A maker of drives for packaging, labelling and small handling machines needs a compact three-phase synchronous servo motor to sell under its own name. It will have the motor made under contract. Its customers, the machine builders, drive a belt or coupling directly. The axis must stay put when power fails, and must know its position over many turns when power returns. They want one cable per motor, and they choose its direction only once the motor is in the machine.

The motor bolts to a metal machine plate, which may carry heat away. There is no fan. The four mounting screws are driven from behind, past the body. The servo drive stands in a cabinet and is supplied separately.

| Need | Target or limit |
|---|---|
| Volume | 6,000 a year |
| Works cost | at most €220 |
| Torque | 0.6 Nm lasting at stall, 2.4 Nm peak |
| Rated output | 330 W at 6,000 rpm |
| Holding torque without power | 2.2 Nm |
| Supply | 560 V DC bus; 24 V DC for holding |
| Shaft load | 200 N across the middle of the shaft end, 50 N along it |
| Bearing life | 20,000 h at full shaft load and 6,000 rpm |
| Body, connections apart | within 58 × 58 mm; at most 150 mm behind the flange face |
| Height over the connector, cable plug apart | at most 90 mm |
| Mass | at most 1.8 kg |
| Surroundings | IP64, −10 to 40 °C; insulation class F |
| Machine face | spigot 40 j6 × 2.5; four M5 screws on a 63 mm circle |
| Shaft end | 9 k6 × 20, key 3 × 3 × 16, M3 centre thread |
| Cable | one hybrid cable with an M15 × 1 plug; outlet turns through at least 270° |

---

**What the loads ask**

1. *Load cases.* Rated torque is 330 W / 628 rad/s = 0.53 Nm, so stall at 0.6 Nm sets the heating and 2.4 Nm sets the strength. A 200 N belt pull acts 10 mm ahead of the shaft's shoulder. The weakest section there is an 8.6 mm grinding relief: 32 × 2,000 Nmm / (π × 8.6³) = 32 MPa in bending. With 2.4 Nm it is 46 MPa, or at most about 140 MPa at the notch; C45 bears some 250 MPa in endless bending.

**Fitting a stator between four mounting screws**

2. *A square body with corner recesses.* M5 heads, 8.5 mm across, must pass along the body. Recesses of 4.55 mm radius give them 0.3 mm, and come within 26.9 mm of the axis. A 51 mm stator then leaves 1.4 mm of wall. A round tube inside the same heads would be that thin all round, with nowhere to tap frame screws. The square's faces hold M2.5 threads.

3. *Aluminium frame.* The housing has about 76 cm³ of metal, or 0.2 kg. In steel it would weigh 0.6 kg and take my 1.6 kg budget past 1.8 kg.

4. *Shrunk stator.* The housing goes on at 150 °C with 0.08 mm of interference. At the loose end of the fit, 0.06 mm remains, which is lost only after 0.06 / (51 × 11.5×10⁻⁶) ≈ 100 K of warming. I expect the housing to run at 95 °C. Mean hoop stress is 0.08 / 51 × 70 GPa = 110 MPa. The thin corners raise this to an estimated 155 MPa averaged through the wall, and 190 MPa in the cold. Soft 6063-T5 or die-cast A380 yields near that, so the housing is extruded 6061-T6.

**What goes where along the shaft**

5. *Stator, brake, rear bearing, encoder.* With the brake in front, its leads would have to pass a stator that fills the bore. Behind the rear bearing, its dust would share the encoder's room. The body ends 130.2 mm behind the flange face, and the cover's screw heads at 132.7 mm.

6. *Bearings.* They stand 94 mm apart. Belt pull puts 200 × 112.5 / 94 = 239 N on the front one. A 6001 (5.1 kN) lasts (5,100 / 239)³ million turns, or 27,000 h. A 6000 (4.55 kN) would reach only about 19,000 h. The front spring's 65 N along the shaft is 0.27 of the 239 N; in a bearing with C3 play it shortens life only from about 0.32. The 28 mm bearing enters through the stator, so the bore is 28.2 mm.

7. *The rear bearing is fixed and the front one floats on a wave spring.* If the front were fixed, the 88 mm of aluminium frame from there to the brake's seat would outgrow the shaft by about 0.08 mm at 95 °C, two fifths of the brake's 0.2 mm gap. From the rear bearing it is under 0.01 mm. The spring presses the shaft back with 65 N. One of 40 N would yield to a 50 N pull on the shaft, and the rear bearing's play would then widen the brake's gap. Heat and play let the spring out by an estimated 0.2 mm, which at 31 N/mm leaves 59 N. Against it stand the pull and, with the shaft hanging down, 3 N of rotor weight: 53 N. The 6 N left over is about a tenth of the spring's load, no more than such springs commonly vary, so any that give under 59 N at the fitted 1.4 mm must be sorted out.

**Torque from a small bore**

8. *Winding.* Twelve tooth coils work with eight poles. Separate teeth would hold more copper, but the shrink fit would press on twelve joints. A closed ring can be ground to size and wound by needle, at the cost of a 1.5 mm lane between coils. Four coils of 107 turns per phase should give 44 V per 1,000 rpm, an estimate to be tested. That means 0.73 Nm/A, and 264 V at 6,000 rpm against the 396 V that the bus allows.

9. *Heat.* Stall takes 0.6 / 0.73 = 0.82 A. At an estimated 30 ohms between phases, copper loses 1.5 × 0.82² × 30 = 30 W cold. With the winding at 110 °C and a tenth more current for the warmer magnets it is nearly 50 W, and the brake adds 10 W. The skin sheds about 0.03 m² × 10 W/m²K × 55 K = 17 W. The rest, about 43 W, must leave through the flange; the plate size this takes is still to be worked out.

10. *Rotor.* Sixteen neodymium magnets lie in two rows offset by 7.5°, half the 15° cogging period. One lamination, turned over, serves both rows and saves a die. A 0.2 mm stainless sleeve holds the magnets and leaves a 0.6 mm air gap. Two tongues drive the core.

**Keeping 560 V off the frame**

11. *Three millimetres along every joint.* The end insulators are 3 mm thick and the slot liners stand out as far. Wedges part neighbouring phases. A ring-shaped board joins the coils, and both winding heads are cast in class F epoxy, which also keeps brake dust off them.

**Holding, sensing and one cable**

12. *Bought brake and encoder.* The 2.2 Nm permanent-magnet brake holds without current. Its 6 mm key has 3 mm of straight flank: 338 N on 3 mm² is about 110 MPa, a third of C45's yield point. The cost limit favours an inductive multiturn encoder with no bearings of its own, since the fixed rear bearing already guides the shaft. It counts 4,096 turns; its maker must confirm that the count outlasts a power cut.

13. *An angled swivel socket.* An upright one would add the cable plug to the height. Phase, brake and earth leads have slack beside the encoder for the 300° turn. A second port beside the socket is shut by a plate.

14. *Sealing.* Five O-rings close the frame joints and ports. At the shaft, a 0.2 mm gap and a sealed bearing replace a lip seal, which would add drag.

**Making it at 6,000 a year**

- Flange, rear shield and cover: die-cast A380, machined at seats and joints. Milling them from solid would work against the cost limit.
- Blank plate: die-cast zinc.
- Housing: extruded, sawn, bored in one chucking, tapped.
- Laminations: stamped M400-50A, 504,000 of each kind a year.
- Insulators and lead channel: moulded PA6-GF30.
- Wedges: extruded PPSU. Liners: folded film. Connection board: etched FR4.
- Insulating tube, lead bush and rotor sleeve: cut from tube.
- Shaft: turned and ground C45. Balancing rings: turned brass.
- Bearing retainer: stamped spring steel.
- Bought: bearings, magnets, brake, encoder, socket, thermistor, seals, screws.

**Assembly and service**

1. Stack, insulate and wind the stator; push in the wedges; solder the board.
2. Shrink the housing on; fit the insulating tube; cast the resin; bond in the lead channel.
3. Screw on the flange with its spring and O-ring.
4. Build the rotor from the front of the shaft; magnetise and balance it.
5. Add brake, rear shield and rear bearing. Set the brake's gap by feeler gauge and lock its hub.
6. Slide this group in, front bearing first, and screw the shield down.
7. Fit encoder, socket, contacts, earth lead, blank plate and cover.

For service, the contacts release from the socket's insert, the thermistor's leads are freed from the encoder's plug, and rotor, brake and shield come out together.

**Check against the brief**

| Target | Verdict |
|---|---|
| 6,000 a year | met: 25 a working day, which one set of dies, moulds and winder can make |
| €220 | not costed; castings, the shared rotor lamination and the bearingless encoder serve it, but quotes must settle it |
| 0.6 and 2.4 Nm; 330 W at 6,000 rpm | to be tested, above all hot, when about a tenth more current is needed |
| 2.2 Nm holding | not shown hot: the brake is rated at just 2.2 Nm, and warm magnets pull less; its maker must vouch for 95 °C, or a stronger one go in |
| 560 V, class F; 24 V | to be tested, with the moulded PA6 aged at 155 °C; 24 V met, as the brake is made for it |
| 200 N, 50 N | met for the belt pull (140 of 250 MPa in the shaft) and a 50 N push inwards, which the rear bearing carries (115 N with the spring, of some 980 N); to be tested for a 50 N pull outwards: the front spring's nominal 65 N outweighs it, but by only 6 N in a warm motor with its shaft hanging down, and a weak spring would let the brake's gap widen |
| 20,000 h | to be tested: with the 65 N spring, fatigue life works out at 27,000 h in front and over 30,000 h behind, or just over 20,000 h and about 25,000 h if a warm shaft takes the bearings' C3 play down to normal; that play and the grease's life in a warm motor must be worked out before release |
| 58 × 58, 150 mm | 132.7 mm: met; 58 × 58: open, as paint and tolerances must still come off it, not counting the second port's plate, which stands 3 mm proud; the socket reaches 145.9 mm when turned rearwards, and overhangs one side by 11.8 mm when turned that way |
| 90 mm high | met: 79.8 mm, or 80.5 mm with the shipping cap |
| 1.8 kg | to be tested; budget 1.6 kg |
| IP64, −10 to 40 °C | to be tested; if the shaft gap leaks, a lip seal must go in |
| Machine face, shaft end, plug | met as drawn: 40 j6 × 2.5, four 5.5 mm holes on 63 mm; 9 k6 × 20, key 3 × 3 × 16, M3; M15 × 1 |
| 270° | met: 300° |

Weak spots, still open:
- The skin of the corner recesses is expected to yield once when the housing shrinks on; its fatigue from heating and cooling must be worked out.
- The shaft exit is not fit for gearbox oil; that would take an oil seal.
- The socket hangs on M1.6 screws; what cable pull they bear is to be calculated.
- Resetting a worn brake means drawing out the rotor; the buyer has yet to be asked about it.
- The lead windows leave a path for brake dust to the encoder; they need grommets.

design.py (build123d, millimetres) builds the pieces and their assembly, and ends with product, the parts list, where each made piece names the folder of its shop programs. Its other words: bodies: what moves as one, the first standing still; joins: how the copies of a body hold; joints: a tree, each at 0 in the pose drawn; holds_by: the pair that keeps a setting, or hand, or load; loose: taken away before the rest moves; flexible: thin and springy; stops: copies that meet at the end of a range; cables: drawn only; order: each copy with the way it comes from, and how far; show: about six seconds of the product at work; stands: false if it is held, hung or bolted down; mounted: what a wall, door or bench holds; in_place: wound, tied or threaded where it sits; yearly: how many are made in a year; spec: the ratings, loads, sizes and flows of such a product; drives: what moves each axis; tools: tool points with their payload; tolerances: datums, sizes and fits that matter, by piece. Part 1 of 3:

FILE: design.py
"""Brushless servo motor, 58 mm frame: 8 poles, 12 tooth coils, holding brake, multiturn encoder and one swivel socket.

Round pieces have their own z along the shaft, counted from the flange face; their y points up, and angles run from x to y.
"""
import math

from build123d import *


# Frame
WIDTH = 58
HALF = WIDTH / 2
LOBE, RECESS_R = 17.7, 4.55  # half of a face between two corner recesses; M5 cap screw heads pass with 0.3 to spare
EDGE_R, SEAM = 0.6, 0.3
FLANGE_END, HOUSING_END, SHIELD_END = 10.5, 103, 128
TIE_ALONG, TIE_OUT = 15.2, 25.8  # M2.5 frame screws, along a face and out from the axis
TIE_D, TIE_CLEAR, TIE_THREAD = 2.5, 2.7, 7
PITCH = {1.6: 0.35, 2.5: 0.45, 3: 0.5}  # metric coarse threads
STOCK = 0.4  # on cast faces that are machined
PLAY = 0.04  # comes off each register and pilot
LEAD_IN = 0.4
ROOT_R = 0.6  # at the foot of cast ribs and bosses
CORD, GROOVE_WIDE, GROOVE_DEEP = 1, 1.4, 0.78  # O-rings
FRONT_SEAL, REAR_SEAL, COVER_SEAL = 48.5, 49.5, 48  # their bores
GROOVE_BACK = 1.2  # from a joint face to its O-ring groove
FACE_SCREWS = [(i * TIE_ALONG, j * TIE_OUT) for i in (1, -1) for j in (1, -1)]
SIDE_SCREWS = [(y, x) for x, y in FACE_SCREWS]

# Front flange
SPIGOT_D, SPIGOT_HIGH = 40, 2.5
BOLT_CIRCLE, BOLT_D = 63, 5.5  # mounting holes for M5
EAR_THICK, EAR_R = 5.7, 6.5
NOTCH_WIDE, NOTCH_DEEP = 5.6, 3.6
FLANGE_DRAFT, CORE_DRAFT = 1, 3
SEAL_RECESS_D, EXIT_D = 22, 12.4
RECESS_FLOOR = 0.8  # behind the shaft's shoulder, so that a hub seated there turns free, hot or cold
REGISTER_LONG, FRONT_REGISTER_D = 4, 50.2
FRONT_HUB_D, FRONT_HUB_END = 33.4, 13
POCKET_D, POCKET_FLOOR, RIB_THICK, RIB_TOP = 46, 3, 2, 10
BOLT_HOLES = [(BOLT_CIRCLE / 2 * math.cos(math.radians(a)), BOLT_CIRCLE / 2 * math.sin(math.radians(a))) for a in (45, 135, 225, 315)]

# Bearings: bore, outside, width, outside of the inner ring
FRONT_BEARING, FRONT_BEARING_Z = (12, 28, 8, 17.1), 4.5  # 6001-2RS, floating
REAR_BEARING, REAR_BEARING_Z = (10, 26, 8, 15.1), 98.5  # 6000-2RS, fixed
BALL_D = 4.76  # 3/16 inch
K_FIT, FLOAT = 0.005, 0.01  # journals k5 and shaft end k6, over size; play of the front bearing in its seat
REAR_BEARING_END, PROUD = REAR_BEARING_Z + REAR_BEARING[2], 0.15  # it stands proud of its hub, so that the retainer clamps its outer ring
REAR_HUB_END = REAR_BEARING_END - PROUD
SPRING_OD, SPRING_ID, SPRING_T, SPRING_HIGH = 27.6, 23, 0.35, 1.4  # FREE 3.5, 65 N as fitted, more than a 50 N pull on the shaft
SPRING_Z = FRONT_BEARING_Z - SPRING_HIGH
SPRING_SHIM = (20.1, 27.9, 0.2)  # DIN 988: bore, outside, thickness; keeps the spring's crests off the aluminium
SPRING_SEAT_Z = SPRING_Z - SPRING_SHIM[2]
CLIP_T, CLIP_GROOVE, CLIP_SLOT = 1, 9.6, 1.1  # DIN 471 for 10
CLIP_LUG, CLIP_B, CLIP_HOLE, CLIP_WIDE, CLIP_GAP = 3.3, 1.8, 1.5, 3, 2.4
RETAINER_OD, RETAINER_ID, RETAINER_T = 37.4, 22.5, 1.2

# Stator: 0.73 Nm/A and 44 V per 1,000 rpm at 20 C, from 428 turns a phase at 0.236 mWb a pole; 30 ohms between phases
TEETH, SHEET, STATOR_SHEETS = 12, 0.5, 84
STATOR_D, STATOR_BORE, STATOR_Z = 51, 28.2, 21.5  # the front bearing passes through the bore and guides the rotor in
SHRINK = 0.08  # the housing goes on at 150 C, and at the top of its H6 bore still grips at 125 C
STATOR_END = STATOR_Z + STATOR_SHEETS * SHEET
STATOR_MIDDLE = (STATOR_Z + STATOR_END) / 2
TOOTH_WIDE, SHOE_BACK, YOKE_FRONT, SLOT_MOUTH, SLOT_R = 3.6, 15.3, 22.6, 2.2, 0.3
PEG_CIRCLE, PEG_HOLE, PEG_D, PEG_LONG, PEG_ANGLES = 47.8, 1.6, 1.5, 1.5, (90, 210, 330)

# Winding: 3 mm from wire to iron along every joint of its insulation, a web between the phases, and all of it cast in epoxy under vacuum
INSULATOR_OD, INSULATOR_ID, INSULATOR_T, WALL_HIGH, INSULATOR_DRAFT = 49.8, 28.5, 3, 5, 1
LINER_T, LINER_R, LINER_LONG = 0.2, 0.2, STATOR_END - STATOR_Z + 2 * INSULATOR_T
COIL_FROM, COIL_TO, COIL_HEAD, COIL_WIRE = 17.3, 22.3, 2.6, 0.265  # 107 turns
NEEDLE_LANE = 1.5  # stays free between two finished coils for the winder's 1 mm needle
WEDGE_WEB, WEDGE_PLAY, WEDGE_LONG = 1.2, 0.04, LINER_LONG + 2 * COIL_HEAD
TERMINAL_OUT, TERMINAL_SIDE, TERMINAL_D, TERMINAL_LONG, TERMINAL_SUNK = 23.6, 2.4, 0.8, 6, 2.4  # the winder ties each coil's start and end to a pin
TERMINAL_Z, WRAP_HIGH = STATOR_END + WALL_HIGH - TERMINAL_SUNK, 1
SENSOR_D, SENSOR_LONG, SENSOR_OUT, SENSOR_ANGLE, SENSOR_FLOOR = 1.5, 4, 15.6, 30, 2.4  # in a closed pocket beside a coil at the star point
SENSOR_Z, SENSOR_LANE = STATOR_END + SENSOR_FLOOR, 14  # its leads have a lane and a window of their own
BOARD_OD, BOARD_ID, BOARD_T, BOARD_HIGH = 50.4, 29.4, 1.6, 6.6
BOARD_Z = STATOR_END + BOARD_HIGH
PILOT_OUT, PILOT_D, PILOT_HOLE, PILOT_LONG, PILOT_ANGLES = 16.3, 1.2, 1.3, 2.6, (120, 270)  # two pegs clock the board before the pins enter it
TERMINAL_HOLE, LEAD_HOLE, LEAD_OUT, LEAD_ANGLES, BOARD_NOTCH_R = 1, 0.9, 24.1, (79, 109, 139), 2.2
POTTING_ID, POTTING_FROM, POTTING_TO = 28.3, 14.8, 74
CHANNEL_LONG, CHANNEL_ID, CHANNEL_WALL, CHANNEL_DRAFT = 15, 45, 1, 1
CHANNEL_RIB, CHANNEL_RIBS = 1.5, (0, 28, 66, 150, 210, 270, 315)

# Housing
EXTRUDED_BORE, REAR_REGISTER_D = 49.2, 51.2
BOND = 0.05  # a line of glue
FILM_D, FILM_Z, FILM_LONG = REAR_REGISTER_D - 2 * BOND, STATOR_END + 2.5, 24  # insulates board and leads from the housing

# Rotor
POLES, ROW_SHEETS, ROW_OFFSET = 8, 42, 7.5  # two bonded packs, each with a row of magnets, offset against cogging
ROW_LONG = ROW_SHEETS * SHEET
ROTOR_Z, ROTOR_END = STATOR_MIDDLE - ROW_LONG, STATOR_MIDDLE + ROW_LONG
CORE_D, CORE_BORE, KEEPER_WIDE, KEEPER_HIGH = 21.4, 14, 0.8, 0.5
TONGUE_WIDE, TONGUE_TIP, TONGUE_FLOOR = 2.9, 6.3, 6.15  # two tongues in grooves of the shaft drive the core and clock its rows
MAGNET_ARC, MAGNET_EDGE, MAGNET_GAP = 40, 0.8, 0.1
SLEEVE_D, SLEEVE_WALL, SLEEVE_LONG = 27, 0.2, 46  # leaves an air gap of 0.6
RING_D, RING_BORE = SLEEVE_D - 2 * SLEEVE_WALL - 2 * BOND, CORE_BORE - 0.01  # brass grows more than the shaft, so it sits tighter
RING_T, RING_HOLE, RING_HOLE_DEEP, RING_CIRCLE = 3, 2.5, 2, 20.2

# Shaft
END_D, END_LONG = 9, 20  # DIN 748, 9 k6 x 20
KEY_B, KEY_L, KEYWAY_DEEP, KEY_Z = 3, 16, 1.8, -10.7  # DIN 6885 A 3 x 3 x 16
KEYWAY_WIDE = KEY_B - 0.02  # P9
COLLAR_D, COLLAR_END, BRAKE_SEAT_D, NECK_D, ENCODER_SEAT_D = 17.5, 69, 13, 12.2, 6
PRESS, SLIDE = 0.02, 0.01  # interference of the rotor core's seat, and play of the brake hub's; both are keyed as well
ENCODER_SEAT_Z, SHAFT_END = 109.5, 116
RELIEF_WIDE, RELIEF_DEEP = 1, 0.2  # run-out for the grinding wheel
CENTRE_D, CENTRE_THREAD, CENTRE_SINK = 3, 9, 4  # M3 centre holes
GUARD_D, GUARD_LONG, GUARD_END, GUARD_WALL = 11.8, 25, 1.5, 0.7  # shipping sleeve
GUARD_BORE, GUARD_RIB_R, GRIP = 9.4, 0.5, 0.03  # it grips by three ribs

# Brake
BRAKE_D, BRAKE_HUB_Z, POLE_FACE, BRAKE_SHOULDER, BRAKE_END = 44, 70, 80, 93, 97
BRAKE_BORE, BRAKE_NECK_D, BRAKE_GAP = 14, 38, 0.2  # the gap is that of the released brake
INNER_POLE_D, OUTER_POLE_ID, LINING_ID, LINING_T, BRAKE_COIL_END, BRAKE_ROOM_END = 22, 40, 30, 1.5, 88, 90.5
ARMATURE_D, ARMATURE_T, FLAT_SPRING_T = 43, 2.6, 0.4
ARMATURE_Z = POLE_FACE - BRAKE_GAP - ARMATURE_T
BRAKE_HUB_D, HUB_NOSE_D, HUB_FLANGE_D, HUB_FLANGE_Z = 24, 20, 32, 75
BRAKE_CIRCLE, BRAKE_ANGLES, BRAKE_THREAD = 31.6, (60, 180, 300), 6
BRAKE_HUB_END, BRAKE_KEY_L, BRAKE_KEY_Z = ARMATURE_Z + 1, 6, 73.5  # DIN 6885 A 3 x 3 x 6
HUB_SCREW_D, HUB_SCREW_LONG, HUB_SCREW_Z = 3, 4, 72.4  # once the rear bearing is clamped, the hub is slid to a feeler gauge in the gap and locked
HUB_SCREWS = [(90, BRAKE_SEAT_D / 2 - KEYWAY_DEEP + KEY_B), (0, (BRAKE_SEAT_D - SLIDE) / 2)]  # angle, and where the tip bears: on the key, on the shaft

# Rear shield, cover and ports
SHIELD_DRAFT, ROOM_DRAFT, PAD_STOCK = 0.7, 1.5, 0.7
SHIELD_LUG_END, SIDE_GROOVE_R = 107.2, 3
PLATE_END, SHOULDER_D, REAR_HUB_D, BOSS_D = 101.5, 22.5, 32.4, 5.6
ENCODER_Z, ENCODER_PILOT_D, ENCODER_CIRCLE, ENCODER_ANGLES, SEAT_WIDE = 111.5, 38, 43, (30, 150, 270), 5.4
EARTH_ANGLE, SEAT_THREAD, SEAT_FACE_D = 320, 5.5, 47.8
WINDOW_CIRCLE, WINDOW_WIDE, WINDOW_FROM, WINDOW_TO, SENSOR_WINDOW_D = 43, 4.3, 87, 132, 3.4  # ways for the leads
PRY_WIDE, PRY_DEEP, PRY_FROM = 6, 1.2, 26  # a notch in each side, outside the seal, takes a blade to lift the cover
COVER_T = 2.2
COVER_REGISTER_D, COVER_RING_ID, COVER_THREAD = 49.6, 44.4, 4.6
PORT_SIDE, PORT_Z, PORT_PITCH = 9.3, 114.4, 11.5
PORT_D, PORT_DEEP, PORT_SEAL_D, PORT_SEAL_DEEP, PORT_THREAD = 10, 10.5, 12.6, 0.8, 3.2
BUSH_D, BUSH_WALL, BUSH_LONG, BUSH_MITRE = PORT_D - PLAY, 0.5, 5.8, 23  # keeps the leads off the port's edge
PAD, PAD_R, PAD_LUG, PAD_SCREW_D, PAD_HOLE, PAD_SPIGOT = 15.5, 2, 1.4, 1.6, 1.8, 1.5  # blank plate; the socket's base has the same lugs, holes and spigot
BLANK_HIGH, BLANK_CORNER, BLANK_WALL = 3, 2, 1.3
BASE, BASE_PITCH = 16.4, 13  # the socket's screws clear its skirt, and a straight key reaches each pair with the elbow turned 45 degrees
PAD_SCREWS, BASE_SCREWS = ([(i * pitch / 2, j * pitch / 2) for i in (1, -1) for j in (1, -1)] for pitch in (PORT_PITCH, BASE_PITCH))

# Encoder, from its seat
ENCODER_D, ENCODER_HIGH, ENCODER_WALL, ENCODER_EAR_T, ENCODER_EAR_D = 37, 12, 1.5, 1.8, 4.4
ENCODER_HUB_D, ENCODER_WEB, SCALE_D, SCALE_Z, SCAN_Z, ENCODER_BOARD_T = 9.5, 2.5, 32, 2.5, 4.2, 1.2
ENCODER_PILOT_LONG, ENCODER_PILOT_ID = 2.8, 36.5  # passes outside the heads of the brake screws
PLUG_ANGLE, PLUG_SIZE, PLUG_Z, LOOP_R = 250, (4.8, 7, 6), 120, 21.3

# Swivel socket of size M15, from the middle of its pad: z up, the mouth towards -x
BARREL_D, BARREL_Z, BARREL_BORE, CHAMBER_D, SOCKET_TOP = 15.6, 14, 12.6, 10.8, 21.8
SKIRT_D, SKIRT_Z, SWIVEL_D, SWIVEL_TOP, SWIVEL_BORE, SWIVEL_SEAL_Z = 15.2, PAD_LUG + 0.05, 11.6, 7.9, 7.6, 5.5
SWIVEL_CLIP_Z, CLIP_WIRE = 7, 0.6  # the swivel comes closed
SWIVEL_RANGE, STOP_ARC, STOP_D, STOP_HIGH = (-120, 180), 30, 13.9, 3  # the stop bears 3 Nm at 145 MPa
COLLAR_FROM, COLLAR_TO, DAMPER_CORD = -14.5, -11.7, 1.3
THREAD_D, THREAD_FROM, THREAD_TO, MOUTH_D, MOUTH_X = 15, -25, -16, 13.8, -31.5
CROWN = (3.2, 5.5, 19.5, BARREL_Z - BARREL_D / 2)  # half the flat top, half the width and height where its slopes end, underside
ELBOW_ROWS = [(4.5, *CROWN), (7.5, 3.2, 5.3, 19.6, 8.6), (10, 3.1, 4.4, 20.2, 12.6), (11.6, 2.5, 3.3, 20.6, 15.8), (12.3, 1.4, 1.8, 21, 18.6)]
LID_X, LID_Z, LID_SEAM, LID_SCREW_X, LID_SCREW_SUNK = 1.1, 17.7, 0.15, 9.6, 1.7
HATCH_X, HATCH_D, HATCH_FLOOR, HATCH_PLUG, HATCH_SEAL = 4.4, 5.6, 11, 2.8, 4  # the only opening under the lid; its plug and O-ring shut it
HATCH_SEAL_Z = LID_Z - HATCH_PLUG / 2 + 0.1
BADGE_X, BADGE_R, BADGE_FIELD_R, SUNK_DEEP = 3, 1.8, 3.5, 0.5  # round boss in a sunk field of the lid; the collar's flat and arrow are as deep
CAP_D, CAP_LONG, CAP_RIM_D, CAP_RIM = THREAD_D + 0.8, 18, 17, 2.6

# Contact insert: each contact lies deep in a chamber of its own, 3.5 from the shell and 7 from the brake's and the encoder's contacts
INSERT_FROM, WEB_FROM, WEB_TO, INSERT_TO, FRONT_CHAMBER_D, REAR_CHAMBER_D = -29.5, -21.5, -17.5, -10.5, 2.6, 2
PIN_D, PIN_CIRCLE, PIN_TIP, CRIMP_D, CRIMP_END = 1, 9, -26.5, 1.4, -14
PIN_ANGLES, EARTH_PIN, EARTH_AHEAD = (170, 210, 250, 290, 330, 370), 3, 1.5  # earth stands between phases and brake, makes first and breaks last
SIGNAL_UP, SIGNAL_D, SIGNAL_PIN_D = 2, 4.8, 0.5
EARTH_SPRING_T, EARTH_SPRING_WIDE, EARTH_SPRING_PRESS = 0.2, 1.2, 0.2  # bonds the shell to the earth contact
RIB_WIDE, RIB_HIGH, LATCH_ANGLES, LATCH_WIDE, LATCH_T, BARB, BARB_LONG = 1.2, 0.5, (55, 125), 2, 0.7, 0.35, 1.6

# Leads
WIRE_D, SENSOR_WIRE_D, ENCODER_LEAD_D, BEND = 1.1, 0.6, 3.7, 3.15  # bend radius in diameters
NECK_CIRCLE, NECK_ANGLES, NECK_BACK = 6.1, (190, 222, 254, 286, 318, 350), 1.5  # the six wires side by side in the socket's neck, the encoder's lead behind them
LOOP_TURN, LOOP_FRONT, LOOP_LAYERS = 45, 104, (19.9, 21.1, 22.4)  # a hairpin beside the encoder gives each phase and brake lead 35 of slack or more
LUG_D, LUG_T, LUG_LONG, LUG_BARREL_D, LUG_TURN = 4.6, 0.5, 7, 2, 14  # earth terminal

# Bands of the fits, under and over the size as drawn
SPIGOT_BAND, END_BAND = (-0.005, 0.011), (-0.004, 0.005)  # 40 j6 and 9 k6
FRONT_JOURNAL_BAND, REAR_JOURNAL_BAND, FRONT_SEAT_BAND = (-0.004, 0.004), (-0.004, 0.002), (-0.003, 0.01)  # 12 k5, 10 k5 and 28 G6
STACK_BAND, REGISTER_BAND = (0, 0.01), (0, 0.02)  # the stator's rim and the registers of flange and shield, in the housing's H6 bores
CORE_SEAT_BAND, CORE_BORE_BAND = (-0.004, 0.004), (-0.005, 0.045)


def polar(radius, angle):
    return radius * math.cos(math.radians(angle)), radius * math.sin(math.radians(angle))


def lean(depth, draft):
    return depth * math.tan(math.radians(draft))


def outline(corners, plane=Plane.XY):
    """A face through corners (x, y) or (x, y, radius)."""
    with BuildSketch(plane) as face:
        with BuildLine():
            Polyline([c[:2] for c in corners], close=True)
        make_face()
        for radius in sorted({c[2] for c in corners if len(c) > 2}):
            spots = [c[:2] for c in corners if c[2:] == (radius,)]
            fillet([v for v in face.vertices() if any(math.dist((v.X, v.Y), s) < 1e-4 for s in spots)], radius)
    return face.sketch


def section(corners):
    """Half a section through a round piece, corners as (radius, z)."""
    return outline(corners, Plane.XZ)


def band(inner_d, outer_d, z0, z1):
    return section([(inner_d / 2, z0), (outer_d / 2, z0), (outer_d / 2, z1), (inner_d / 2, z1)])


def sector(outer_d, start, end, z):
    """A slice of a disc between two angles."""
    with BuildSketch(Plane.XY.offset(z)) as piece:
        with BuildLine():
            CenterArc((0, 0), outer_d / 2, start, end - start)
            Polyline(polar(outer_d / 2, end), (0, 0), polar(outer_d / 2, start))
        make_face()
    return piece.sketch


def frame_corners(inset=0, top=0):
    """The square with four corner recesses that flange, housing, shield and cover share."""
    half, lobe = HALF - inset, LOBE - inset
    quarter = [(half, lobe, EDGE_R), (lobe, lobe, RECESS_R + inset), (lobe, half, EDGE_R)]
    upper = quarter + [(-x, y, r) for x, y, r in quarter[::-1]]
    return [(x, y + top * (y == half), r) for x, y, r in upper] + [(-x, -y, r) for x, y, r in upper]


def side_grooves(z):
    """The four channels that take the heads of the rear frame screws and their driver."""
    x, y = TIE_OUT - SIDE_GROOVE_R, TIE_ALONG - SIDE_GROOVE_R
    corners = [(x, y, SIDE_GROOVE_R), (HALF + 2, y), (HALF + 2, LOBE + 3), (x, LOBE + 3)]
    return [outline([(i * c[0], j * c[1], *c[2:]) for c in corners[:: i * j]], Plane.XY.offset(z)) for i in (1, -1) for j in (1, -1)]


def register(bore, face, tip):
    """A centring ring from its joint face to its tip, with the lead-in that the O-ring's bore meets first."""
    r, way = (bore - PLAY) / 2, math.copysign(1, tip - face)
    return [(WIDTH, face), (r, face), (r, tip - way * LEAD_IN), (r - LEAD_IN, tip)]


def groove_span(face, way):
    return sorted((face + way * GROOVE_BACK, face + way * (GROOVE_BACK + GROOVE_WIDE)))


def seal_groove(bore, face, way):
    return band(bore - 2 * GROOVE_DEEP, bore + 1, *groove_span(face, way))


def core_depth(d, thread):
    return thread + 1.6 * PITCH[d]


def tapped_hole(d, thread):
    """From z = 0 downwards: the thread, the drilled run-out under it and the drill's point."""
    core, floor = (d - PITCH[d]) / 2, -core_depth(d, thread)
    with BuildPart() as hole:
        revolve(section([(0, 0), (d / 2, 0), (d / 2, -thread), (core, -thread), (core, floor), (0, floor - lean(core, 20))]))
    return hole.part


BRAKE_SCREWS, ENCODER_SCREWS = [polar(BRAKE_CIRCLE / 2, a) for a in BRAKE_ANGLES], [polar(ENCODER_CIRCLE / 2, a) for a in ENCODER_ANGLES]
EARTH_SCREW = polar(ENCODER_CIRCLE / 2, EARTH_ANGLE)

# Turned contours, from the outside inwards
FLANGE_FACE = [(WIDTH, 0), (SPIGOT_D / 2, 0), (SPIGOT_D / 2, LEAD_IN - SPIGOT_HIGH), (SPIGOT_D / 2 - LEAD_IN, -SPIGOT_HIGH)]
FLANGE_REGISTER = register(FRONT_REGISTER_D, FLANGE_END, FLANGE_END + REGISTER_LONG)
FRONT_SEAT_D = FRONT_BEARING[1] + FLOAT
FLANGE_SEAT = [(FRONT_SEAT_D / 2 + LEAD_IN, FRONT_HUB_END), (FRONT_SEAT_D / 2, FRONT_HUB_END - LEAD_IN), (FRONT_SEAT_D / 2, SPRING_SEAT_Z), (EXIT_D / 2, SPRING_SEAT_Z), (EXIT_D / 2, -1)]
HOUSING_BORE = [(REAR_REGISTER_D / 2 + LEAD_IN, HOUSING_END), (REAR_REGISTER_D / 2, HOUSING_END - 2 * LEAD_IN), (REAR_REGISTER_D / 2, STATOR_END + 2), (STATOR_D / 2, STATOR_END + 1),
                (STATOR_D / 2, STATOR_Z), (FRONT_REGISTER_D / 2, STATOR_Z), (FRONT_REGISTER_D / 2, FLANGE_END + 2 * LEAD_IN), (FRONT_REGISTER_D / 2 + LEAD_IN, FLANGE_END)]
SHIELD_REGISTER = register(REAR_REGISTER_D, HOUSING_END, BRAKE_END)
SHIELD_MOUTH = [(COVER_REGISTER_D / 2 + LEAD_IN, SHIELD_END), (COVER_REGISTER_D / 2, SHIELD_END - 2 * LEAD_IN), (COVER_REGISTER_D / 2, SHIELD_END - REGISTER_LONG - LEAD_IN), (SEAT_FACE_D / 2, SHIELD_END - REGISTER_LONG - LEAD_IN)]
SHIELD_SEATS = [(SEAT_FACE_D / 2, ENCODER_Z + 1), (SEAT_FACE_D / 2, ENCODER_Z), (ENCODER_PILOT_D / 2 + 0.3, ENCODER_Z), (ENCODER_PILOT_D / 2, ENCODER_Z - 0.3), (ENCODER_PILOT_D / 2, REAR_HUB_END), (REAR_BEARING[1] / 2 + LEAD_IN, REAR_HUB_END),
                (REAR_BEARING[1] / 2, REAR_HUB_END - LEAD_IN), (REAR_BEARING[1] / 2, REAR_BEARING_Z), (SHOULDER_D / 2, REAR_BEARING_Z), (SHOULDER_D / 2, BRAKE_END - 1)]
COVER_REGISTER = register(COVER_REGISTER_D, SHIELD_END, SHIELD_END - REGISTER_LONG)
# Steps of the shaft: diameter, from, to, ground or not
CORE_SEAT_Z = FRONT_BEARING_Z + FRONT_BEARING[2]
SHAFT_STEPS = [(END_D + K_FIT, -END_LONG, 0, True), (FRONT_BEARING[0] + K_FIT, 0, CORE_SEAT_Z, True), (CORE_BORE + PRESS, CORE_SEAT_Z, ROTOR_END + RING_T, True),
               (COLLAR_D, ROTOR_END + RING_T, COLLAR_END, False), (BRAKE_SEAT_D - SLIDE, COLLAR_END, BRAKE_HUB_END, True), (NECK_D, BRAKE_HUB_END, REAR_BEARING_Z, False),
               (REAR_BEARING[0] + K_FIT, REAR_BEARING_Z, ENCODER_SEAT_Z, True), (ENCODER_SEAT_D, ENCODER_SEAT_Z, SHAFT_END, True)]
SHAFT_COLLAR = 3  # the steps fall away from it to both ends
SHAFT_CHAMFER = 0.3


def shaft_contour(stock=0):
    corners = []
    for k, (d, z0, z1, ground) in enumerate(SHAFT_STEPS):
        r = d / 2 + stock * ground
        edge = min(SHAFT_CHAMFER, (d - SHAFT_STEPS[k + 1][0]) / 4) if SHAFT_COLLAR <= k < len(SHAFT_STEPS) - 1 else SHAFT_CHAMFER
        corners += [(r - edge, z0), (r, z0 + edge)] if k <= SHAFT_COLLAR else [(r, z0)]
        corners += [(r, z1 - edge), (r - edge, z1)] if k >= SHAFT_COLLAR else [(r, z1)]
    return corners


def shaft_grooves():
    """Floor diameter, from, to: a relief at each ground shoulder, and the circlip's groove."""
    reliefs = [(d - 2 * RELIEF_DEEP, *((z1 - RELIEF_WIDE, z1) if k < SHAFT_COLLAR else (z0, z0 + RELIEF_WIDE))) for k, (d, z0, z1, ground) in enumerate(SHAFT_STEPS) if ground]
    return reliefs + [(CLIP_GROOVE, REAR_BEARING_END, REAR_BEARING_END + CLIP_SLOT)]


# ---------------------------------------------------------------- frame

def flange_casting():
    face, back, tip = -STOCK, FLANGE_END + STOCK, FLANGE_END + REGISTER_LONG + STOCK
    spigot, ring, seat = SPIGOT_D / 2 + STOCK, FRONT_REGISTER_D / 2 + STOCK, FRONT_BEARING[1] / 2 - STOCK
    hub, hub_top, exit_r = FRONT_HUB_D / 2, FRONT_HUB_END + STOCK, EXIT_D / 2 - STOCK
    with BuildPart() as casting:
        with BuildSketch(Plane.XY.offset(face)):
            RectangleRounded(WIDTH, WIDTH, EAR_R)
        extrude(amount=EAR_THICK - face, taper=FLANGE_DRAFT)
        extrude(outline(frame_corners(), Plane.XY.offset(face)), back - face, taper=FLANGE_DRAFT)
        revolve(section([(0, face - SPIGOT_HIGH), (spigot, face - SPIGOT_HIGH), (spigot + 0.1, face, 0.6), (ring + 0.85, face), (ring + 0.85, back), (ring + 0.15, back, 0.6), (ring, tip), (0, tip)]))
        revolve(section([(0, face - SPIGOT_HIGH), (SEAL_RECESS_D / 2 + 0.3, face - SPIGOT_HIGH), (SEAL_RECESS_D / 2, RECESS_FLOOR, 0.8), (0, RECESS_FLOOR)]), mode=Mode.SUBTRACT)
        # cored bearing seat, and the pocket round its hub
        revolve(section([(0, RECESS_FLOOR), (exit_r - 0.2, RECESS_FLOOR), (exit_r, SPRING_SEAT_Z + STOCK), (seat - 0.35, SPRING_SEAT_Z + STOCK, 0.8), (seat, hub_top), (hub, hub_top),
                         (hub + lean(hub_top - POCKET_FLOOR, CORE_DRAFT), POCKET_FLOOR, 1.2), (POCKET_D / 2 - lean(tip - POCKET_FLOOR, CORE_DRAFT), POCKET_FLOOR, 1.2),
                         (POCKET_D / 2, tip), (0, tip)]), mode=Mode.SUBTRACT)
        with BuildSketch(Plane.XY.offset(POCKET_FLOOR - 0.5)):
            with PolarLocations((FRONT_HUB_D + POCKET_D) / 4, 4, 45):
                Rectangle((POCKET_D - FRONT_HUB_D) / 2 + 2, RIB_THICK + 0.6)
        extrude(amount=RIB_TOP - POCKET_FLOOR + 0.5, taper=CORE_DRAFT)
        fillet(casting.edges(Select.NEW), ROOT_R)
    return casting.part


def make_front_flange():
    tip = FLANGE_END + REGISTER_LONG
    with BuildPart() as flange:
        add(flange_casting())
        revolve(section(FLANGE_FACE + [(0, -SPIGOT_HIGH), (0, -5), (WIDTH, -5)]), mode=Mode.SUBTRACT)
        revolve(section(FLANGE_REGISTER + [(20, tip), (20, FRONT_HUB_END), *FLANGE_SEAT, (0, -1), (0, tip + 1), (WIDTH, tip + 1)]), mode=Mode.SUBTRACT)
        revolve(seal_groove(FRONT_REGISTER_D, FLANGE_END, 1), mode=Mode.SUBTRACT)
        with BuildSketch():
            with Locations(*BOLT_HOLES):
                Circle(BOLT_D / 2)
            with Locations(*FACE_SCREWS):
                Circle(TIE_CLEAR / 2)
        extrude(amount=FLANGE_END, mode=Mode.SUBTRACT)
        with BuildSketch():  # notches for the screw heads, open to the top and bottom faces
            with Locations(*[(x, y + math.copysign(NOTCH_WIDE / 2, y)) for x, y in FACE_SCREWS]):
                SlotCenterToCenter(NOTCH_WIDE, NOTCH_WIDE, rotation=90)
        extrude(amount=NOTCH_DEEP, mode=Mode.SUBTRACT)
    return flange.part


def make_housing():
    with BuildPart() as housing:
        extrude(outline(frame_corners(), Plane.XY.offset(FLANGE_END)), HOUSING_END - FLANGE_END)
        chamfer(housing.edges().group_by(Axis.Z)[0] + housing.edges().group_by(Axis.Z)[-1], SEAM)
        revolve(section([(0, HOUSING_END), *HOUSING_BORE, (0, FLANGE_END)]), mode=Mode.SUBTRACT)
        with Locations(*[Pos(x, y, FLANGE_END) * Rot(180, 0, 0) for x, y in FACE_SCREWS], *[Pos(x, y, HOUSING_END) for x, y in SIDE_SCREWS]):
            add(tapped_hole(TIE_D, TIE_THREAD), mode=Mode.SUBTRACT)
    return housing.part


def shield_casting():
    front, joint, end = BRAKE_END - STOCK, HOUSING_END - STOCK, SHIELD_END + STOCK
    ring, room, seat = REAR_REGISTER_D / 2 + STOCK, COVER_REGISTER_D / 2 - STOCK, REAR_BEARING[1] / 2 - STOCK
    hub_top, hole = REAR_HUB_END + STOCK, SHOULDER_D / 2 - STOCK
    with BuildPart() as casting:
        extrude(outline(frame_corners(top=PAD_STOCK), Plane.XY.offset(joint)), end - joint, taper=SHIELD_DRAFT)
        for groove in side_grooves(end):
            extrude(groove, SHIELD_LUG_END - end, taper=SHIELD_DRAFT, mode=Mode.SUBTRACT)
        revolve(section([(0, front), (ring - 0.1, front), (ring + 0.05, joint, 0.5), (ring + 0.65, joint), (ring + 0.65, joint + 1), (0, joint + 1)]))
        # the encoder's room, the bearing hub and its cored seat
        revolve(section([(0, front), (hole - 0.15, front), (hole, REAR_BEARING_Z + STOCK), (seat - 0.3, REAR_BEARING_Z + STOCK, 0.6), (seat, hub_top), (REAR_HUB_D / 2, hub_top),
                         (REAR_HUB_D / 2 + lean(hub_top - PLATE_END, CORE_DRAFT), PLATE_END, 0.8), (room - lean(end - PLATE_END, ROOM_DRAFT), PLATE_END, 0.8), (room, end), (0, end)]), mode=Mode.SUBTRACT)
        with BuildSketch(Plane.XY.offset(PLATE_END - 0.5)):  # bosses for the brake screws
            with Locations(*BRAKE_SCREWS):
                Circle(BOSS_D / 2 + 0.25)
        extrude(amount=hub_top - PLATE_END + 0.5, taper=CORE_DRAFT)
        fillet([edge for edge in casting.edges(Select.NEW) if edge.center().Z < hub_top - 0.01], ROOT_R)
        with BuildPart(mode=Mode.PRIVATE) as post:  # three seats for the encoder and one for the earth lead
            for z, grow in ((PLATE_END - 0.5, 0.4), (ENCODER_Z + STOCK, 0)):
                with BuildSketch(Plane.XY.offset(z)):
                    with Locations((ENCODER_CIRCLE / 2 + 0.3, 0)):
                        RectangleRounded(6.4 + 2 * grow, SEAT_WIDE + 2 * grow, 0.9 + grow)
            loft(ruled=True)
        with Locations(*[Rot(0, 0, a) for a in (*ENCODER_ANGLES, EARTH_ANGLE)]):
            add(post.part)
        fillet(casting.edges(Select.NEW), ROOT_R)
        with BuildSketch(Plane.XY.offset(PLATE_END + 1)):  # windows for the leads
            SlotArc(Edge.make_circle(WINDOW_CIRCLE / 2, start_angle=WINDOW_FROM, end_angle=WINDOW_TO), WINDOW_WIDE)
            with Locations(polar(WINDOW_CIRCLE / 2, SENSOR_LANE)):
                Circle(SENSOR_WINDOW_D / 2)
        extrude(amount=front - PLATE_END - 1, taper=CORE_DRAFT, mode=Mode.SUBTRACT)
    return casting.part


TOP = Plane(origin=(0, HALF, PORT_Z), x_dir=(-1, 0, 0), z_dir=(0, 1, 0))  # the milled face that carries both ports


def make_rear_shield():
    with BuildPart() as shield:
        add(shield_casting())
        revolve(section(SHIELD_REGISTER + [(0, BRAKE_END), (0, BRAKE_END - 1), (WIDTH, BRAKE_END - 1)]), mode=Mode.SUBTRACT)
        revolve(seal_groove(REAR_REGISTER_D, HOUSING_END, -1), mode=Mode.SUBTRACT)
        revolve(section([(WIDTH, SHIELD_END), *SHIELD_MOUTH, *SHIELD_SEATS[1:], (0, BRAKE_END - 1), (0, SHIELD_END + 1), (WIDTH, SHIELD_END + 1)]), mode=Mode.SUBTRACT)
        split(bisect_by=TOP, keep=Keep.BOTTOM)
        with BuildSketch(Plane.XY.offset(BRAKE_END)):
            with Locations(*SIDE_SCREWS, *BRAKE_SCREWS):
                Circle(TIE_CLEAR / 2)
        extrude(amount=SHIELD_LUG_END - BRAKE_END, mode=Mode.SUBTRACT)
        with Locations(*[(x, y, SHIELD_END) for x, y in FACE_SCREWS]):
            add(tapped_hole(TIE_D, COVER_THREAD), mode=Mode.SUBTRACT)
        with Locations(*[(x, y, ENCODER_Z) for x, y in (*ENCODER_SCREWS, EARTH_SCREW)]):
            add(tapped_hole(TIE_D, SEAT_THREAD), mode=Mode.SUBTRACT)
        with BuildSketch(Plane.XY.offset(SHIELD_END)):
            with PolarLocations(PRY_FROM + PRY_WIDE, 2):
                SlotCenterToCenter(PRY_WIDE, PRY_WIDE)
        extrude(amount=-PRY_DEEP, mode=Mode.SUBTRACT)
        for side, screws in ((PORT_SIDE, BASE_SCREWS), (-PORT_SIDE, PAD_SCREWS)):
            with Locations(TOP), Locations((side, 0)):
                Cylinder(PORT_D / 2, 2 * PORT_DEEP, mode=Mode.SUBTRACT)
                Cylinder(PORT_SEAL_D / 2, 2 * PORT_SEAL_DEEP, mode=Mode.SUBTRACT)
                with Locations(*screws):
                    add(tapped_hole(PAD_SCREW_D, PORT_THREAD), mode=Mode.SUBTRACT)
    return shield.part


def cover_casting():
    joint, tip, ring = SHIELD_END - STOCK, SHIELD_END - REGISTER_LONG - STOCK, COVER_REGISTER_D / 2 + STOCK
    with BuildPart() as casting:
        extrude(outline(frame_corners(inset=0.2), Plane.XY.offset(joint)), COVER_T + STOCK, taper=2)
        for groove in side_grooves(SHIELD_END + COVER_T):
            extrude(groove, -COVER_T - STOCK, taper=2, mode=Mode.SUBTRACT)
        revolve(section([(0, tip), (ring, tip), (ring + 0.15, joint, 0.6), (ring + 1, joint), (ring + 1, SHIELD_END), (0, SHIELD_END)]))
        revolve(section([(0, tip), (COVER_RING_ID / 2 + 0.3, tip), (COVER_RING_ID / 2, SHIELD_END, 0.8), (0, SHIELD_END)]), mode=Mode.SUBTRACT)
    return casting.part


def make_encoder_cover():
    tip = SHIELD_END - REGISTER_LONG
    with BuildPart() as cover:
        add(cover_casting())
        revolve(section(COVER_REGISTER + [(0, tip), (0, tip - 1), (WIDTH, tip - 1)]), mode=Mode.SUBTRACT)
        revolve(seal_groove(COVER_REGISTER_D, SHIELD_END, -1), mode=Mode.SUBTRACT)
        with Locations(*[(x, y, SHIELD_END) for x, y in FACE_SCREWS]):
            Cylinder(TIE_CLEAR / 2, 2 * COVER_T, mode=Mode.SUBTRACT)
    return cover.part


def make_blank_plate():
    near, spigot = PORT_PITCH / 2 - BLANK_CORNER, PORT_D / 2 - 0.1
    with BuildPart() as plate:
        with BuildSketch():
            RectangleRounded(PAD, PAD, PAD_R)
        extrude(amount=BLANK_HIGH, taper=2)
        fillet(plate.edges().group_by(Axis.Z)[-1], 0.4)
        with BuildSketch(Plane.XY.offset(BLANK_HIGH)):  # sunk corners
            with GridLocations(2 * near + 6, 2 * near + 6, 2, 2):
                RectangleRounded(6, 6, BLANK_CORNER)
        extrude(amount=PAD_LUG - BLANK_HIGH, taper=CORE_DRAFT, mode=Mode.SUBTRACT)
        revolve(section([(0, -PAD_SPIGOT), (spigot - 0.15, -PAD_SPIGOT, 0.3), (spigot, 0), (0, 0)]))
        revolve(section([(0, -PAD_SPIGOT), (spigot - BLANK_WALL + 0.1, -PAD_SPIGOT), (spigot - BLANK_WALL - 0.1, BLANK_HIGH - BLANK_WALL - 0.2, 0.6), (0, BLANK_HIGH - BLANK_WALL - 0.2)]), mode=Mode.SUBTRACT)
        with Locations(*PAD_SCREWS):
            Cone(PAD_HOLE / 2, PAD_HOLE / 2 + 0.07, PAD_LUG, align=(Align.CENTER, Align.CENTER, Align.MIN), mode=Mode.SUBTRACT)
    return plate.part


def make_lead_bush():
    """Its lower end slopes with the wall of the encoder's room."""
    with BuildPart() as bush:
        revolve(band(BUSH_D - 2 * BUSH_WALL, BUSH_D, -2 * BUSH_LONG, 0))
        split(bisect_by=Plane(origin=(0, 0, -BUSH_LONG), z_dir=(0, -lean(1, BUSH_MITRE), 1)), keep=Keep.TOP)
    return bush.part


# ---------------------------------------------------------------- swivel socket and shipping caps

BARREL = Plane(origin=(0, 0, BARREL_Z), x_dir=(0, 1, 0), z_dir=(1, 0, 0))  # its z is the socket's x
BARREL_AXIS = Axis((0, 0, BARREL_Z), (1, 0, 0))


def barrel_section(corners):
    """Half a section through the barrel, corners as (x, radius)."""
    return outline([(x, BARREL_Z + r, *rest) for x, r, *rest in corners], Plane.XZ)


def make_socket_base():
    neck, bore, spigot = SWIVEL_D / 2, SWIVEL_BORE / 2, PORT_D / 2 - 0.05
    groove, low, high = neck - GROOVE_DEEP, SWIVEL_SEAL_Z - GROOVE_WIDE / 2, SWIVEL_SEAL_Z + GROOVE_WIDE / 2
    with BuildPart() as base:
        with BuildSketch():
            RectangleRounded(BASE, BASE, (BASE - BASE_PITCH) / 2)
            with Locations(*BASE_SCREWS):
                Circle(PAD_HOLE / 2, mode=Mode.SUBTRACT)
        extrude(amount=PAD_LUG)
        revolve(section([(0, -PAD_SPIGOT), (spigot - 0.3, -PAD_SPIGOT), (spigot, 0.3 - PAD_SPIGOT), (spigot, 0.5), (neck, 0.5),
                         (neck, low), (groove, low), (groove, high), (neck, high), (neck, SWIVEL_TOP - 0.3), (neck - 0.3, SWIVEL_TOP), (0, SWIVEL_TOP)]))
        revolve(band(SWIVEL_D - 2 * CLIP_WIRE - 0.1, STOP_D, SWIVEL_CLIP_Z - CLIP_WIRE / 2 - 0.02, SWIVEL_CLIP_Z + CLIP_WIRE / 2 + 0.02), mode=Mode.SUBTRACT)
        extrude(sector(STOP_D, -STOP_ARC / 2, STOP_ARC / 2, PAD_LUG), STOP_HIGH)  # stop lug
        revolve(section([(0, -PAD_SPIGOT), (bore + 0.6, -PAD_SPIGOT), (bore, 0, 2), (bore, SWIVEL_TOP), (0, SWIVEL_TOP)]), mode=Mode.SUBTRACT)
    return base.part


def make_swivel_clip():
    with BuildPart() as clip:
        with BuildSketch(Plane.XZ):
            with Locations((SWIVEL_D / 2, 0)):
                Circle(CLIP_WIRE / 2)
        revolve(revolution_arc=330)
    return clip.part


def crown(x, flat, wide, shoulder, underside):
    """A section across the socket: round below, with two slopes up to a flat top."""
    with BuildSketch(Plane.YZ.offset(x)) as face:
        with BuildLine():
            Polyline((wide, shoulder), (flat, SOCKET_TOP), (-flat, SOCKET_TOP), (-wide, shoulder))
            ThreePointArc((-wide, shoulder), (0, underside), (wide, shoulder))
        make_face()
    return face.sketch


def elbow_shell():
    """Barrel, neck and tail of the socket, with the way for the leads."""
    mouth, thread, tail, bore, chamber = MOUTH_D / 2, THREAD_D / 2, ELBOW_ROWS[0][0], BARREL_BORE / 2, CHAMBER_D / 2
    with BuildPart() as shell:
        loft([crown(*row) for row in ELBOW_ROWS])
        extrude(crown(COLLAR_TO, *CROWN), tail - COLLAR_TO, dir=(1, 0, 0))
        extrude(crown(COLLAR_FROM, *CROWN), COLLAR_TO - COLLAR_FROM - 0.3, dir=(1, 0, 0))
        revolve(barrel_section([(MOUTH_X, 0), (MOUTH_X, mouth), (THREAD_FROM - 0.4, mouth), (THREAD_FROM, thread), (THREAD_TO, thread), (THREAD_TO, mouth), (COLLAR_FROM + 1, mouth),
                                (COLLAR_FROM + 1, thread - 0.3), (COLLAR_TO + 1, thread - 0.3), (COLLAR_TO + 1, 0)]), BARREL_AXIS)
        revolve(band(0, SKIRT_D, SKIRT_Z, BARREL_Z))
        revolve(barrel_section([(MOUTH_X, 0), (MOUTH_X, bore + 0.3), (MOUTH_X + 0.6, bore), (INSERT_TO, bore), (INSERT_TO, chamber), (-1.5, chamber), (0, chamber - 1.5), (0, 0)]), BARREL_AXIS, mode=Mode.SUBTRACT)
    return shell.part


def make_socket_elbow():
    bore, top, way = SWIVEL_D / 2 + 0.03, SWIVEL_TOP + 0.05, SWIVEL_BORE / 2
    with BuildPart() as elbow:
        add(elbow_shell())
        with Locations((LID_X - LID_SEAM, 0, LID_Z)):
            Box(20, 20, 10, align=(Align.MIN, Align.CENTER, Align.MIN), mode=Mode.SUBTRACT)
        revolve(section([(0, 0), (bore, 0), (bore, top), (way, top), (way + 1, top + 1.2), (way + 1, BARREL_Z), (0, BARREL_Z)]), mode=Mode.SUBTRACT)
        revolve(band(0, SWIVEL_D + CLIP_WIRE + 0.1, SWIVEL_CLIP_Z - CLIP_WIRE / 2 - 0.02, SWIVEL_CLIP_Z + CLIP_WIRE / 2 + 0.02), mode=Mode.SUBTRACT)
        extrude(sector(STOP_D + 0.1, -SWIVEL_RANGE[1] - STOP_ARC / 2, -SWIVEL_RANGE[0] + STOP_ARC / 2, SKIRT_Z), STOP_HIGH + 0.05, mode=Mode.SUBTRACT)  # track of the stop lug
        with Locations((HATCH_X, 0, LID_Z)):
            CounterSinkHole(HATCH_D / 2, HATCH_D / 2 + 0.2, LID_Z - HATCH_FLOOR, 40)
        with BuildSketch(BARREL.offset(INSERT_TO)):  # pockets for the insert's latches
            with Locations(*[Rot(0, 0, a) * Pos(BARREL_BORE / 2, 0) for a in LATCH_ANGLES]):
                Rectangle(2 * BARB + 0.1, LATCH_WIDE + 0.2)
        extrude(amount=-BARB_LONG - 0.05, mode=Mode.SUBTRACT)
        with Locations((MOUTH_X + 0.8, 0, BARREL_Z + BARREL_BORE / 2 - RIB_HIGH)):  # keys the insert and the cable's plug
            Box(WEB_FROM - MOUTH_X, RIB_WIDE, RIB_HIGH + 0.1, align=(Align.MIN, Align.CENTER, Align.MIN))
        with Locations((LID_SCREW_X, 0, LID_Z)):
            Cylinder(PAD_SCREW_D / 2, 2 * PORT_THREAD, mode=Mode.SUBTRACT)
        with BuildSketch(Plane.XY.offset(SOCKET_TOP)):  # key flat in the collar, and the arrow that the plug is lined up with
            with Locations(((COLLAR_FROM + COLLAR_TO) / 2, 0)):
                Rectangle(2.1, 4.6)
            with Locations((COLLAR_TO + 1.7, 0)):
                RegularPolygon(1.1, 3, rotation=180)
        extrude(amount=-SUNK_DEEP, mode=Mode.SUBTRACT)
    return elbow.part


def make_socket_lid():
    with BuildPart() as lid:
        add(elbow_shell())
        with Locations((LID_X, 0, LID_Z)):
            Box(20, 20, 10, align=(Align.MIN, Align.CENTER, Align.MIN), mode=Mode.INTERSECT)
        with BuildSketch(Plane.XY.offset(SOCKET_TOP)):
            with Locations((BADGE_X - 3, 0)):
                SlotCenterToCenter(6, 2 * BADGE_FIELD_R)
            with Locations((BADGE_X, 0)):
                Circle(BADGE_R, mode=Mode.SUBTRACT)
        extrude(amount=-SUNK_DEEP, mode=Mode.SUBTRACT)
        with Locations((LID_SCREW_X, 0, SOCKET_TOP)):
            CounterBoreHole(PAD_HOLE / 2, 1.75, LID_SCREW_SUNK)
        with BuildPart(mode=Mode.PRIVATE) as plug:
            revolve(section([(0, LID_Z), *register(HATCH_D, LID_Z, LID_Z - HATCH_PLUG)[1:], (0, LID_Z - HATCH_PLUG)]))
            revolve(band(HATCH_D - 2 * GROOVE_DEEP, HATCH_D + 1, HATCH_SEAL_Z - GROOVE_WIDE / 2, HATCH_SEAL_Z + GROOVE_WIDE / 2), mode=Mode.SUBTRACT)
        with Locations((HATCH_X, 0)):
            add(plug.part)
    return lid.part


def make_contact_carrier():
    """Along z, like its contacts."""
    outer, spots = BARREL_BORE / 2 - 0.02, [polar(PIN_CIRCLE / 2, a) for a in PIN_ANGLES]
    with BuildPart() as carrier:
        revolve(section([(0, INSERT_FROM), (outer, INSERT_FROM), (outer, INSERT_TO), (0, INSERT_TO)]))
        for d, z0, z1 in ((FRONT_CHAMBER_D, INSERT_FROM, WEB_FROM), (PIN_D, WEB_FROM, WEB_TO), (REAR_CHAMBER_D, WEB_TO, INSERT_TO)):
            with BuildSketch(Plane.XY.offset(z0)):
                with Locations(*spots):
                    Circle(d / 2)
            extrude(amount=z1 - z0, mode=Mode.SUBTRACT)
        with BuildSketch(Plane.XY.offset(INSERT_FROM)):  # seat of the signal insert, and the groove for the shell's rib
            with Locations((0, SIGNAL_UP)):
                Circle(SIGNAL_D / 2)
            with Locations((0, BARREL_BORE / 2)):
                Rectangle(RIB_WIDE + 0.1, 2 * RIB_HIGH + 0.1)
        extrude(amount=INSERT_TO - INSERT_FROM, mode=Mode.SUBTRACT)
        with BuildSketch(Plane.XY.offset(WEB_TO)):  # slot for the earth spring, and room round two latches
            with Locations(Rot(0, 0, PIN_ANGLES[EARTH_PIN]) * Pos(outer, 0)):
                Rectangle(BARREL_BORE - PIN_CIRCLE, EARTH_SPRING_WIDE + 0.1)
            with Locations(*[Rot(0, 0, a) * Pos(outer, 0) for a in LATCH_ANGLES]):
                Rectangle(2 * (LATCH_T + BARB + 0.2), LATCH_WIDE + 0.8)
                Rectangle(2 * LATCH_T, LATCH_WIDE, mode=Mode.SUBTRACT)
        extrude(amount=INSERT_TO - WEB_TO, mode=Mode.SUBTRACT)
        with BuildPart(mode=Mode.PRIVATE) as barb:
            extrude(section([(outer - 0.2, INSERT_TO), (outer - 0.2, INSERT_TO - BARB_LONG), (outer + BARB, INSERT_TO - BARB_LONG), (outer + BARB, INSERT_TO - BARB_LONG + 0.3)]), LATCH_WIDE / 2 - 0.2, both=True)
        with Locations(*[Rot(0, 0, a) for a in LATCH_ANGLES]):
            add(barb.part)
    return carrier.part


def make_contact_pin(tip):
    with BuildPart() as pin:
        revolve(section([(0, tip), (PIN_D / 2, tip, 0.4), (PIN_D / 2, WEB_TO), (CRIMP_D / 2, WEB_TO), (CRIMP_D / 2, CRIMP_END), (0, CRIMP_END)]))
    return pin.part

def make_earth_spring():
    """On +x, from the earth contact's barrel to the shell; drawn as it stands free."""
    foot, crest = (PIN_CIRCLE + CRIMP_D) / 2, BARREL_BORE / 2 + EARTH_SPRING_PRESS - EARTH_SPRING_T
    side = [(foot, WEB_TO), (foot, WEB_TO + 1.2), (crest, CRIMP_END + 0.8), (crest, CRIMP_END + 1.4), (crest - 0.6, CRIMP_END + 2.6)]
    with BuildPart() as spring:
        extrude(section(side + [(r + EARTH_SPRING_T, z) for r, z in side[::-1]]), EARTH_SPRING_WIDE / 2, both=True)
    return spring.part


def make_signal_insert():
    with BuildPart() as insert:
        revolve(section([(0, WEB_FROM), (SIGNAL_D / 2 - 0.3, WEB_FROM), (SIGNAL_D / 2 - 0.3, PIN_TIP), (SIGNAL_D / 2, PIN_TIP), (SIGNAL_D / 2, CRIMP_END), (0, CRIMP_END)]))
        with BuildSketch(Plane.XY.offset(WEB_FROM)):  # supply, 0 V, data pair, clock pair
            with PolarLocations(1.25, 6):
                Circle(SIGNAL_PIN_D / 2)
        extrude(amount=PIN_TIP + 1 - WEB_FROM)
    return insert.part


def make_socket_cap():
    end, bore = THREAD_TO - CAP_LONG, THREAD_D / 2 - GRIP
    with BuildPart() as cap:
        revolve(section([(0, end), (CAP_RIM_D / 2, end, 0.8), (CAP_RIM_D / 2, end + CAP_RIM, 0.4), (CAP_D / 2, end + CAP_RIM), (CAP_D / 2, THREAD_TO - 0.1), (bore + 0.2, THREAD_TO - 0.1),
                         (bore, THREAD_TO - 0.6), (bore, MOUTH_X), (MOUTH_D / 2 - 1, MOUTH_X), (MOUTH_D / 2 - 1, end + 1), (0, end + 1)]))
    return cap.part


def make_shaft_guard():
    key_top = END_D / 2 - KEYWAY_DEEP + KEY_B
    with BuildPart() as guard:
        with BuildSketch():
            Circle(GUARD_D / 2)
            with Locations((0, -key_top / 2)):  # rib over the key
                RectangleRounded(KEY_B + 2 * GUARD_WALL, key_top + 2 * GUARD_WALL, GUARD_WALL)
        extrude(amount=GUARD_END - GUARD_LONG)
        revolve(section([(0, -GUARD_LONG), (GUARD_D / 2 - 1, -GUARD_LONG), (GUARD_D / 2, GUARD_END - GUARD_LONG), (0, GUARD_END - GUARD_LONG)]))
        with BuildSketch():
            Circle(GUARD_BORE / 2)
            Rectangle(KEY_B + 0.4, key_top + 0.2, align=(Align.CENTER, Align.MAX))
            with PolarLocations(END_D / 2 - GRIP + GUARD_RIB_R, 3, 90):
                Circle(GUARD_RIB_R, mode=Mode.SUBTRACT)
        extrude(amount=GUARD_END + 1 - GUARD_LONG, mode=Mode.SUBTRACT)
    return guard.part


# ---------------------------------------------------------------- standard parts

CAP_HEADS = {1.6: (3, 1.5), 2.5: (4.5, 2), 3: (5.5, 2.5)}  # ISO 4762: head and key


def make_cap_screw(d, length):
    head, key = CAP_HEADS[d]
    with BuildPart() as screw:
        revolve(section([(0, -length), (0.38 * d, -length), (d / 2, 0.12 * d - length), (d / 2, 0), (head / 2, 0), (head / 2, 0.9 * d), (head / 2 - 0.08 * d, d), (0, d)]))
        with BuildSketch(Plane.XY.offset(d)):
            RegularPolygon(key / 2, 6, major_radius=False)
        extrude(amount=-0.55 * d, mode=Mode.SUBTRACT)
    return screw.part


def make_set_screw(d, length):
    """ISO 4026, from its socket end."""
    with BuildPart() as screw:
        revolve(section([(0, -length), (0.38 * d, -length), (d / 2, 0.12 * d - length), (d / 2, 0), (0, 0)]))
        with BuildSketch():
            RegularPolygon(d / 4, 6, major_radius=False)
        extrude(amount=-0.52 * d, mode=Mode.SUBTRACT)
    return screw.part


def make_shim(bore, outside, thick):
    with BuildPart() as shim:
        revolve(band(bore, outside, 0, thick))
    return shim.part


def make_o_ring(bore, cord=CORD):
    with BuildPart() as ring:
        Torus((bore + cord) / 2, cord / 2)
    return ring.part


def make_inner_ring(bore, outside, wide, ring_d):
    with BuildPart() as ring:
        revolve(section([(bore / 2, 0, 0.3), (ring_d / 2, 0), (ring_d / 2, wide), (bore / 2, wide, 0.3)]))
        with Locations((0, 0, wide / 2)):
            Torus((bore + outside) / 4, BALL_D / 2 + 0.02, mode=Mode.SUBTRACT)
    return ring.part


def make_outer_ring(bore, outside, wide, ring_d):
    """With its row of balls and both seals, which lie 0.3 back."""
    inner, seal, outer = ring_d / 2 + 0.03, outside / 2 - 2.2, outside / 2
    with BuildPart() as ring:
        revolve(section([(inner, 0.3), (seal, 0.3), (seal, 0), (outer, 0, 0.3), (outer, wide, 0.3), (seal, wide), (seal, wide - 0.3), (inner, wide - 0.3)]))
        with Locations((0, 0, wide / 2)):
            Torus((bore + outside) / 4, BALL_D / 2)
    return ring.part


def wave_edge(radius):
    wave = (SPRING_HIGH - SPRING_T) / 2
    return Edge.make_spline([(*polar(radius, a), wave + wave * math.cos(math.radians(3 * a))) for a in range(0, 360, 10)], periodic=True)


def make_wave_spring():
    with BuildPart() as washer:
        extrude(Face.make_surface_from_curves(wave_edge(SPRING_ID / 2), wave_edge(SPRING_OD / 2)), amount=SPRING_T, dir=(0, 0, 1))
    return washer.part


def make_circlip():
    inner, across = CLIP_GROOVE / 2, CLIP_GAP / 2 + CLIP_WIDE / 2
    down = math.sqrt((inner + CLIP_LUG - CLIP_HOLE) ** 2 - across**2)
    with BuildPart() as ring:
        with BuildSketch() as flat:
            with Locations((0, 0.2 * CLIP_B)):
                Circle(inner + 0.8 * CLIP_B)
            with Locations((-across, -0.6 * inner), (across, -0.6 * inner)):
                Rectangle(CLIP_WIDE, inner + CLIP_LUG, align=(Align.CENTER, Align.MAX))
            Circle(inner + CLIP_LUG, mode=Mode.INTERSECT)
            Circle(inner, mode=Mode.SUBTRACT)
            Rectangle(CLIP_GAP, inner + 2 * CLIP_LUG, align=(Align.CENTER, Align.MAX), mode=Mode.SUBTRACT)
            fillet(flat.vertices(), 0.15 * CLIP_B)
            with Locations((-across, -down), (across, -down)):
                Circle(CLIP_HOLE / 2, mode=Mode.SUBTRACT)
        extrude(amount=CLIP_T)
    return ring.part


def make_key(length):
    with BuildPart() as key:
        with BuildSketch():
            SlotOverall(length, KEY_B)
        extrude(amount=KEY_B)
        chamfer(key.faces().sort_by(Axis.Z)[0].edges() + key.faces().sort_by(Axis.Z)[-1].edges(), 0.2)
    return key.part


def make_earth_terminal():
    with BuildPart() as terminal:
        with BuildSketch():
            Circle(LUG_D / 2)
            Rectangle(LUG_BARREL_D - 0.4, LUG_LONG - 2, align=(Align.CENTER, Align.MIN))
            Circle(TIE_CLEAR / 2, mode=Mode.SUBTRACT)
        extrude(amount=LUG_T)
        with BuildSketch(Plane.XZ.offset(-LUG_LONG)):
            with Locations((0, LUG_BARREL_D / 2)):
                Circle(LUG_BARREL_D / 2)
        extrude(amount=3)
    return terminal.part


# ---------------------------------------------------------------- stator

def beside(out, gap):
    """Across the tooth on +x, `out` along it: the edge of a gap in the middle of the slot."""
    half = math.pi / TEETH
    return out * math.tan(half) - gap / 2 / math.cos(half)


def other_side(side):
    """Corners mirrored about the middle of the slot between the teeth at 0 and 30 degrees."""
    c, s = polar(1, 360 / TEETH)
    return [(u * c + v * s, u * s - v * c, *r) for u, v, *r in side[::-1]]


def slot_corners(back=0):
    """One slot; its mouth ends `back` inside the bore."""
    mouth = STATOR_BORE / 2 - back
    side = [(mouth, beside(mouth, SLOT_MOUTH)), (SHOE_BACK, beside(SHOE_BACK, SLOT_MOUTH)), (SHOE_BACK, TOOTH_WIDE / 2, SLOT_R), (YOKE_FRONT, TOOTH_WIDE / 2, SLOT_R)]
    return side + [(YOKE_FRONT, beside(YOKE_FRONT, 0), SLOT_R)] + other_side(side)


def toothed_ring(outside, bore):
    slot = outline(slot_corners(back=1))
    with BuildSketch() as ring:
        Circle(outside / 2)
        Circle(bore / 2, mode=Mode.SUBTRACT)
        with PolarLocations(0, TEETH):
            add(slot, mode=Mode.SUBTRACT)
    return ring.sketch
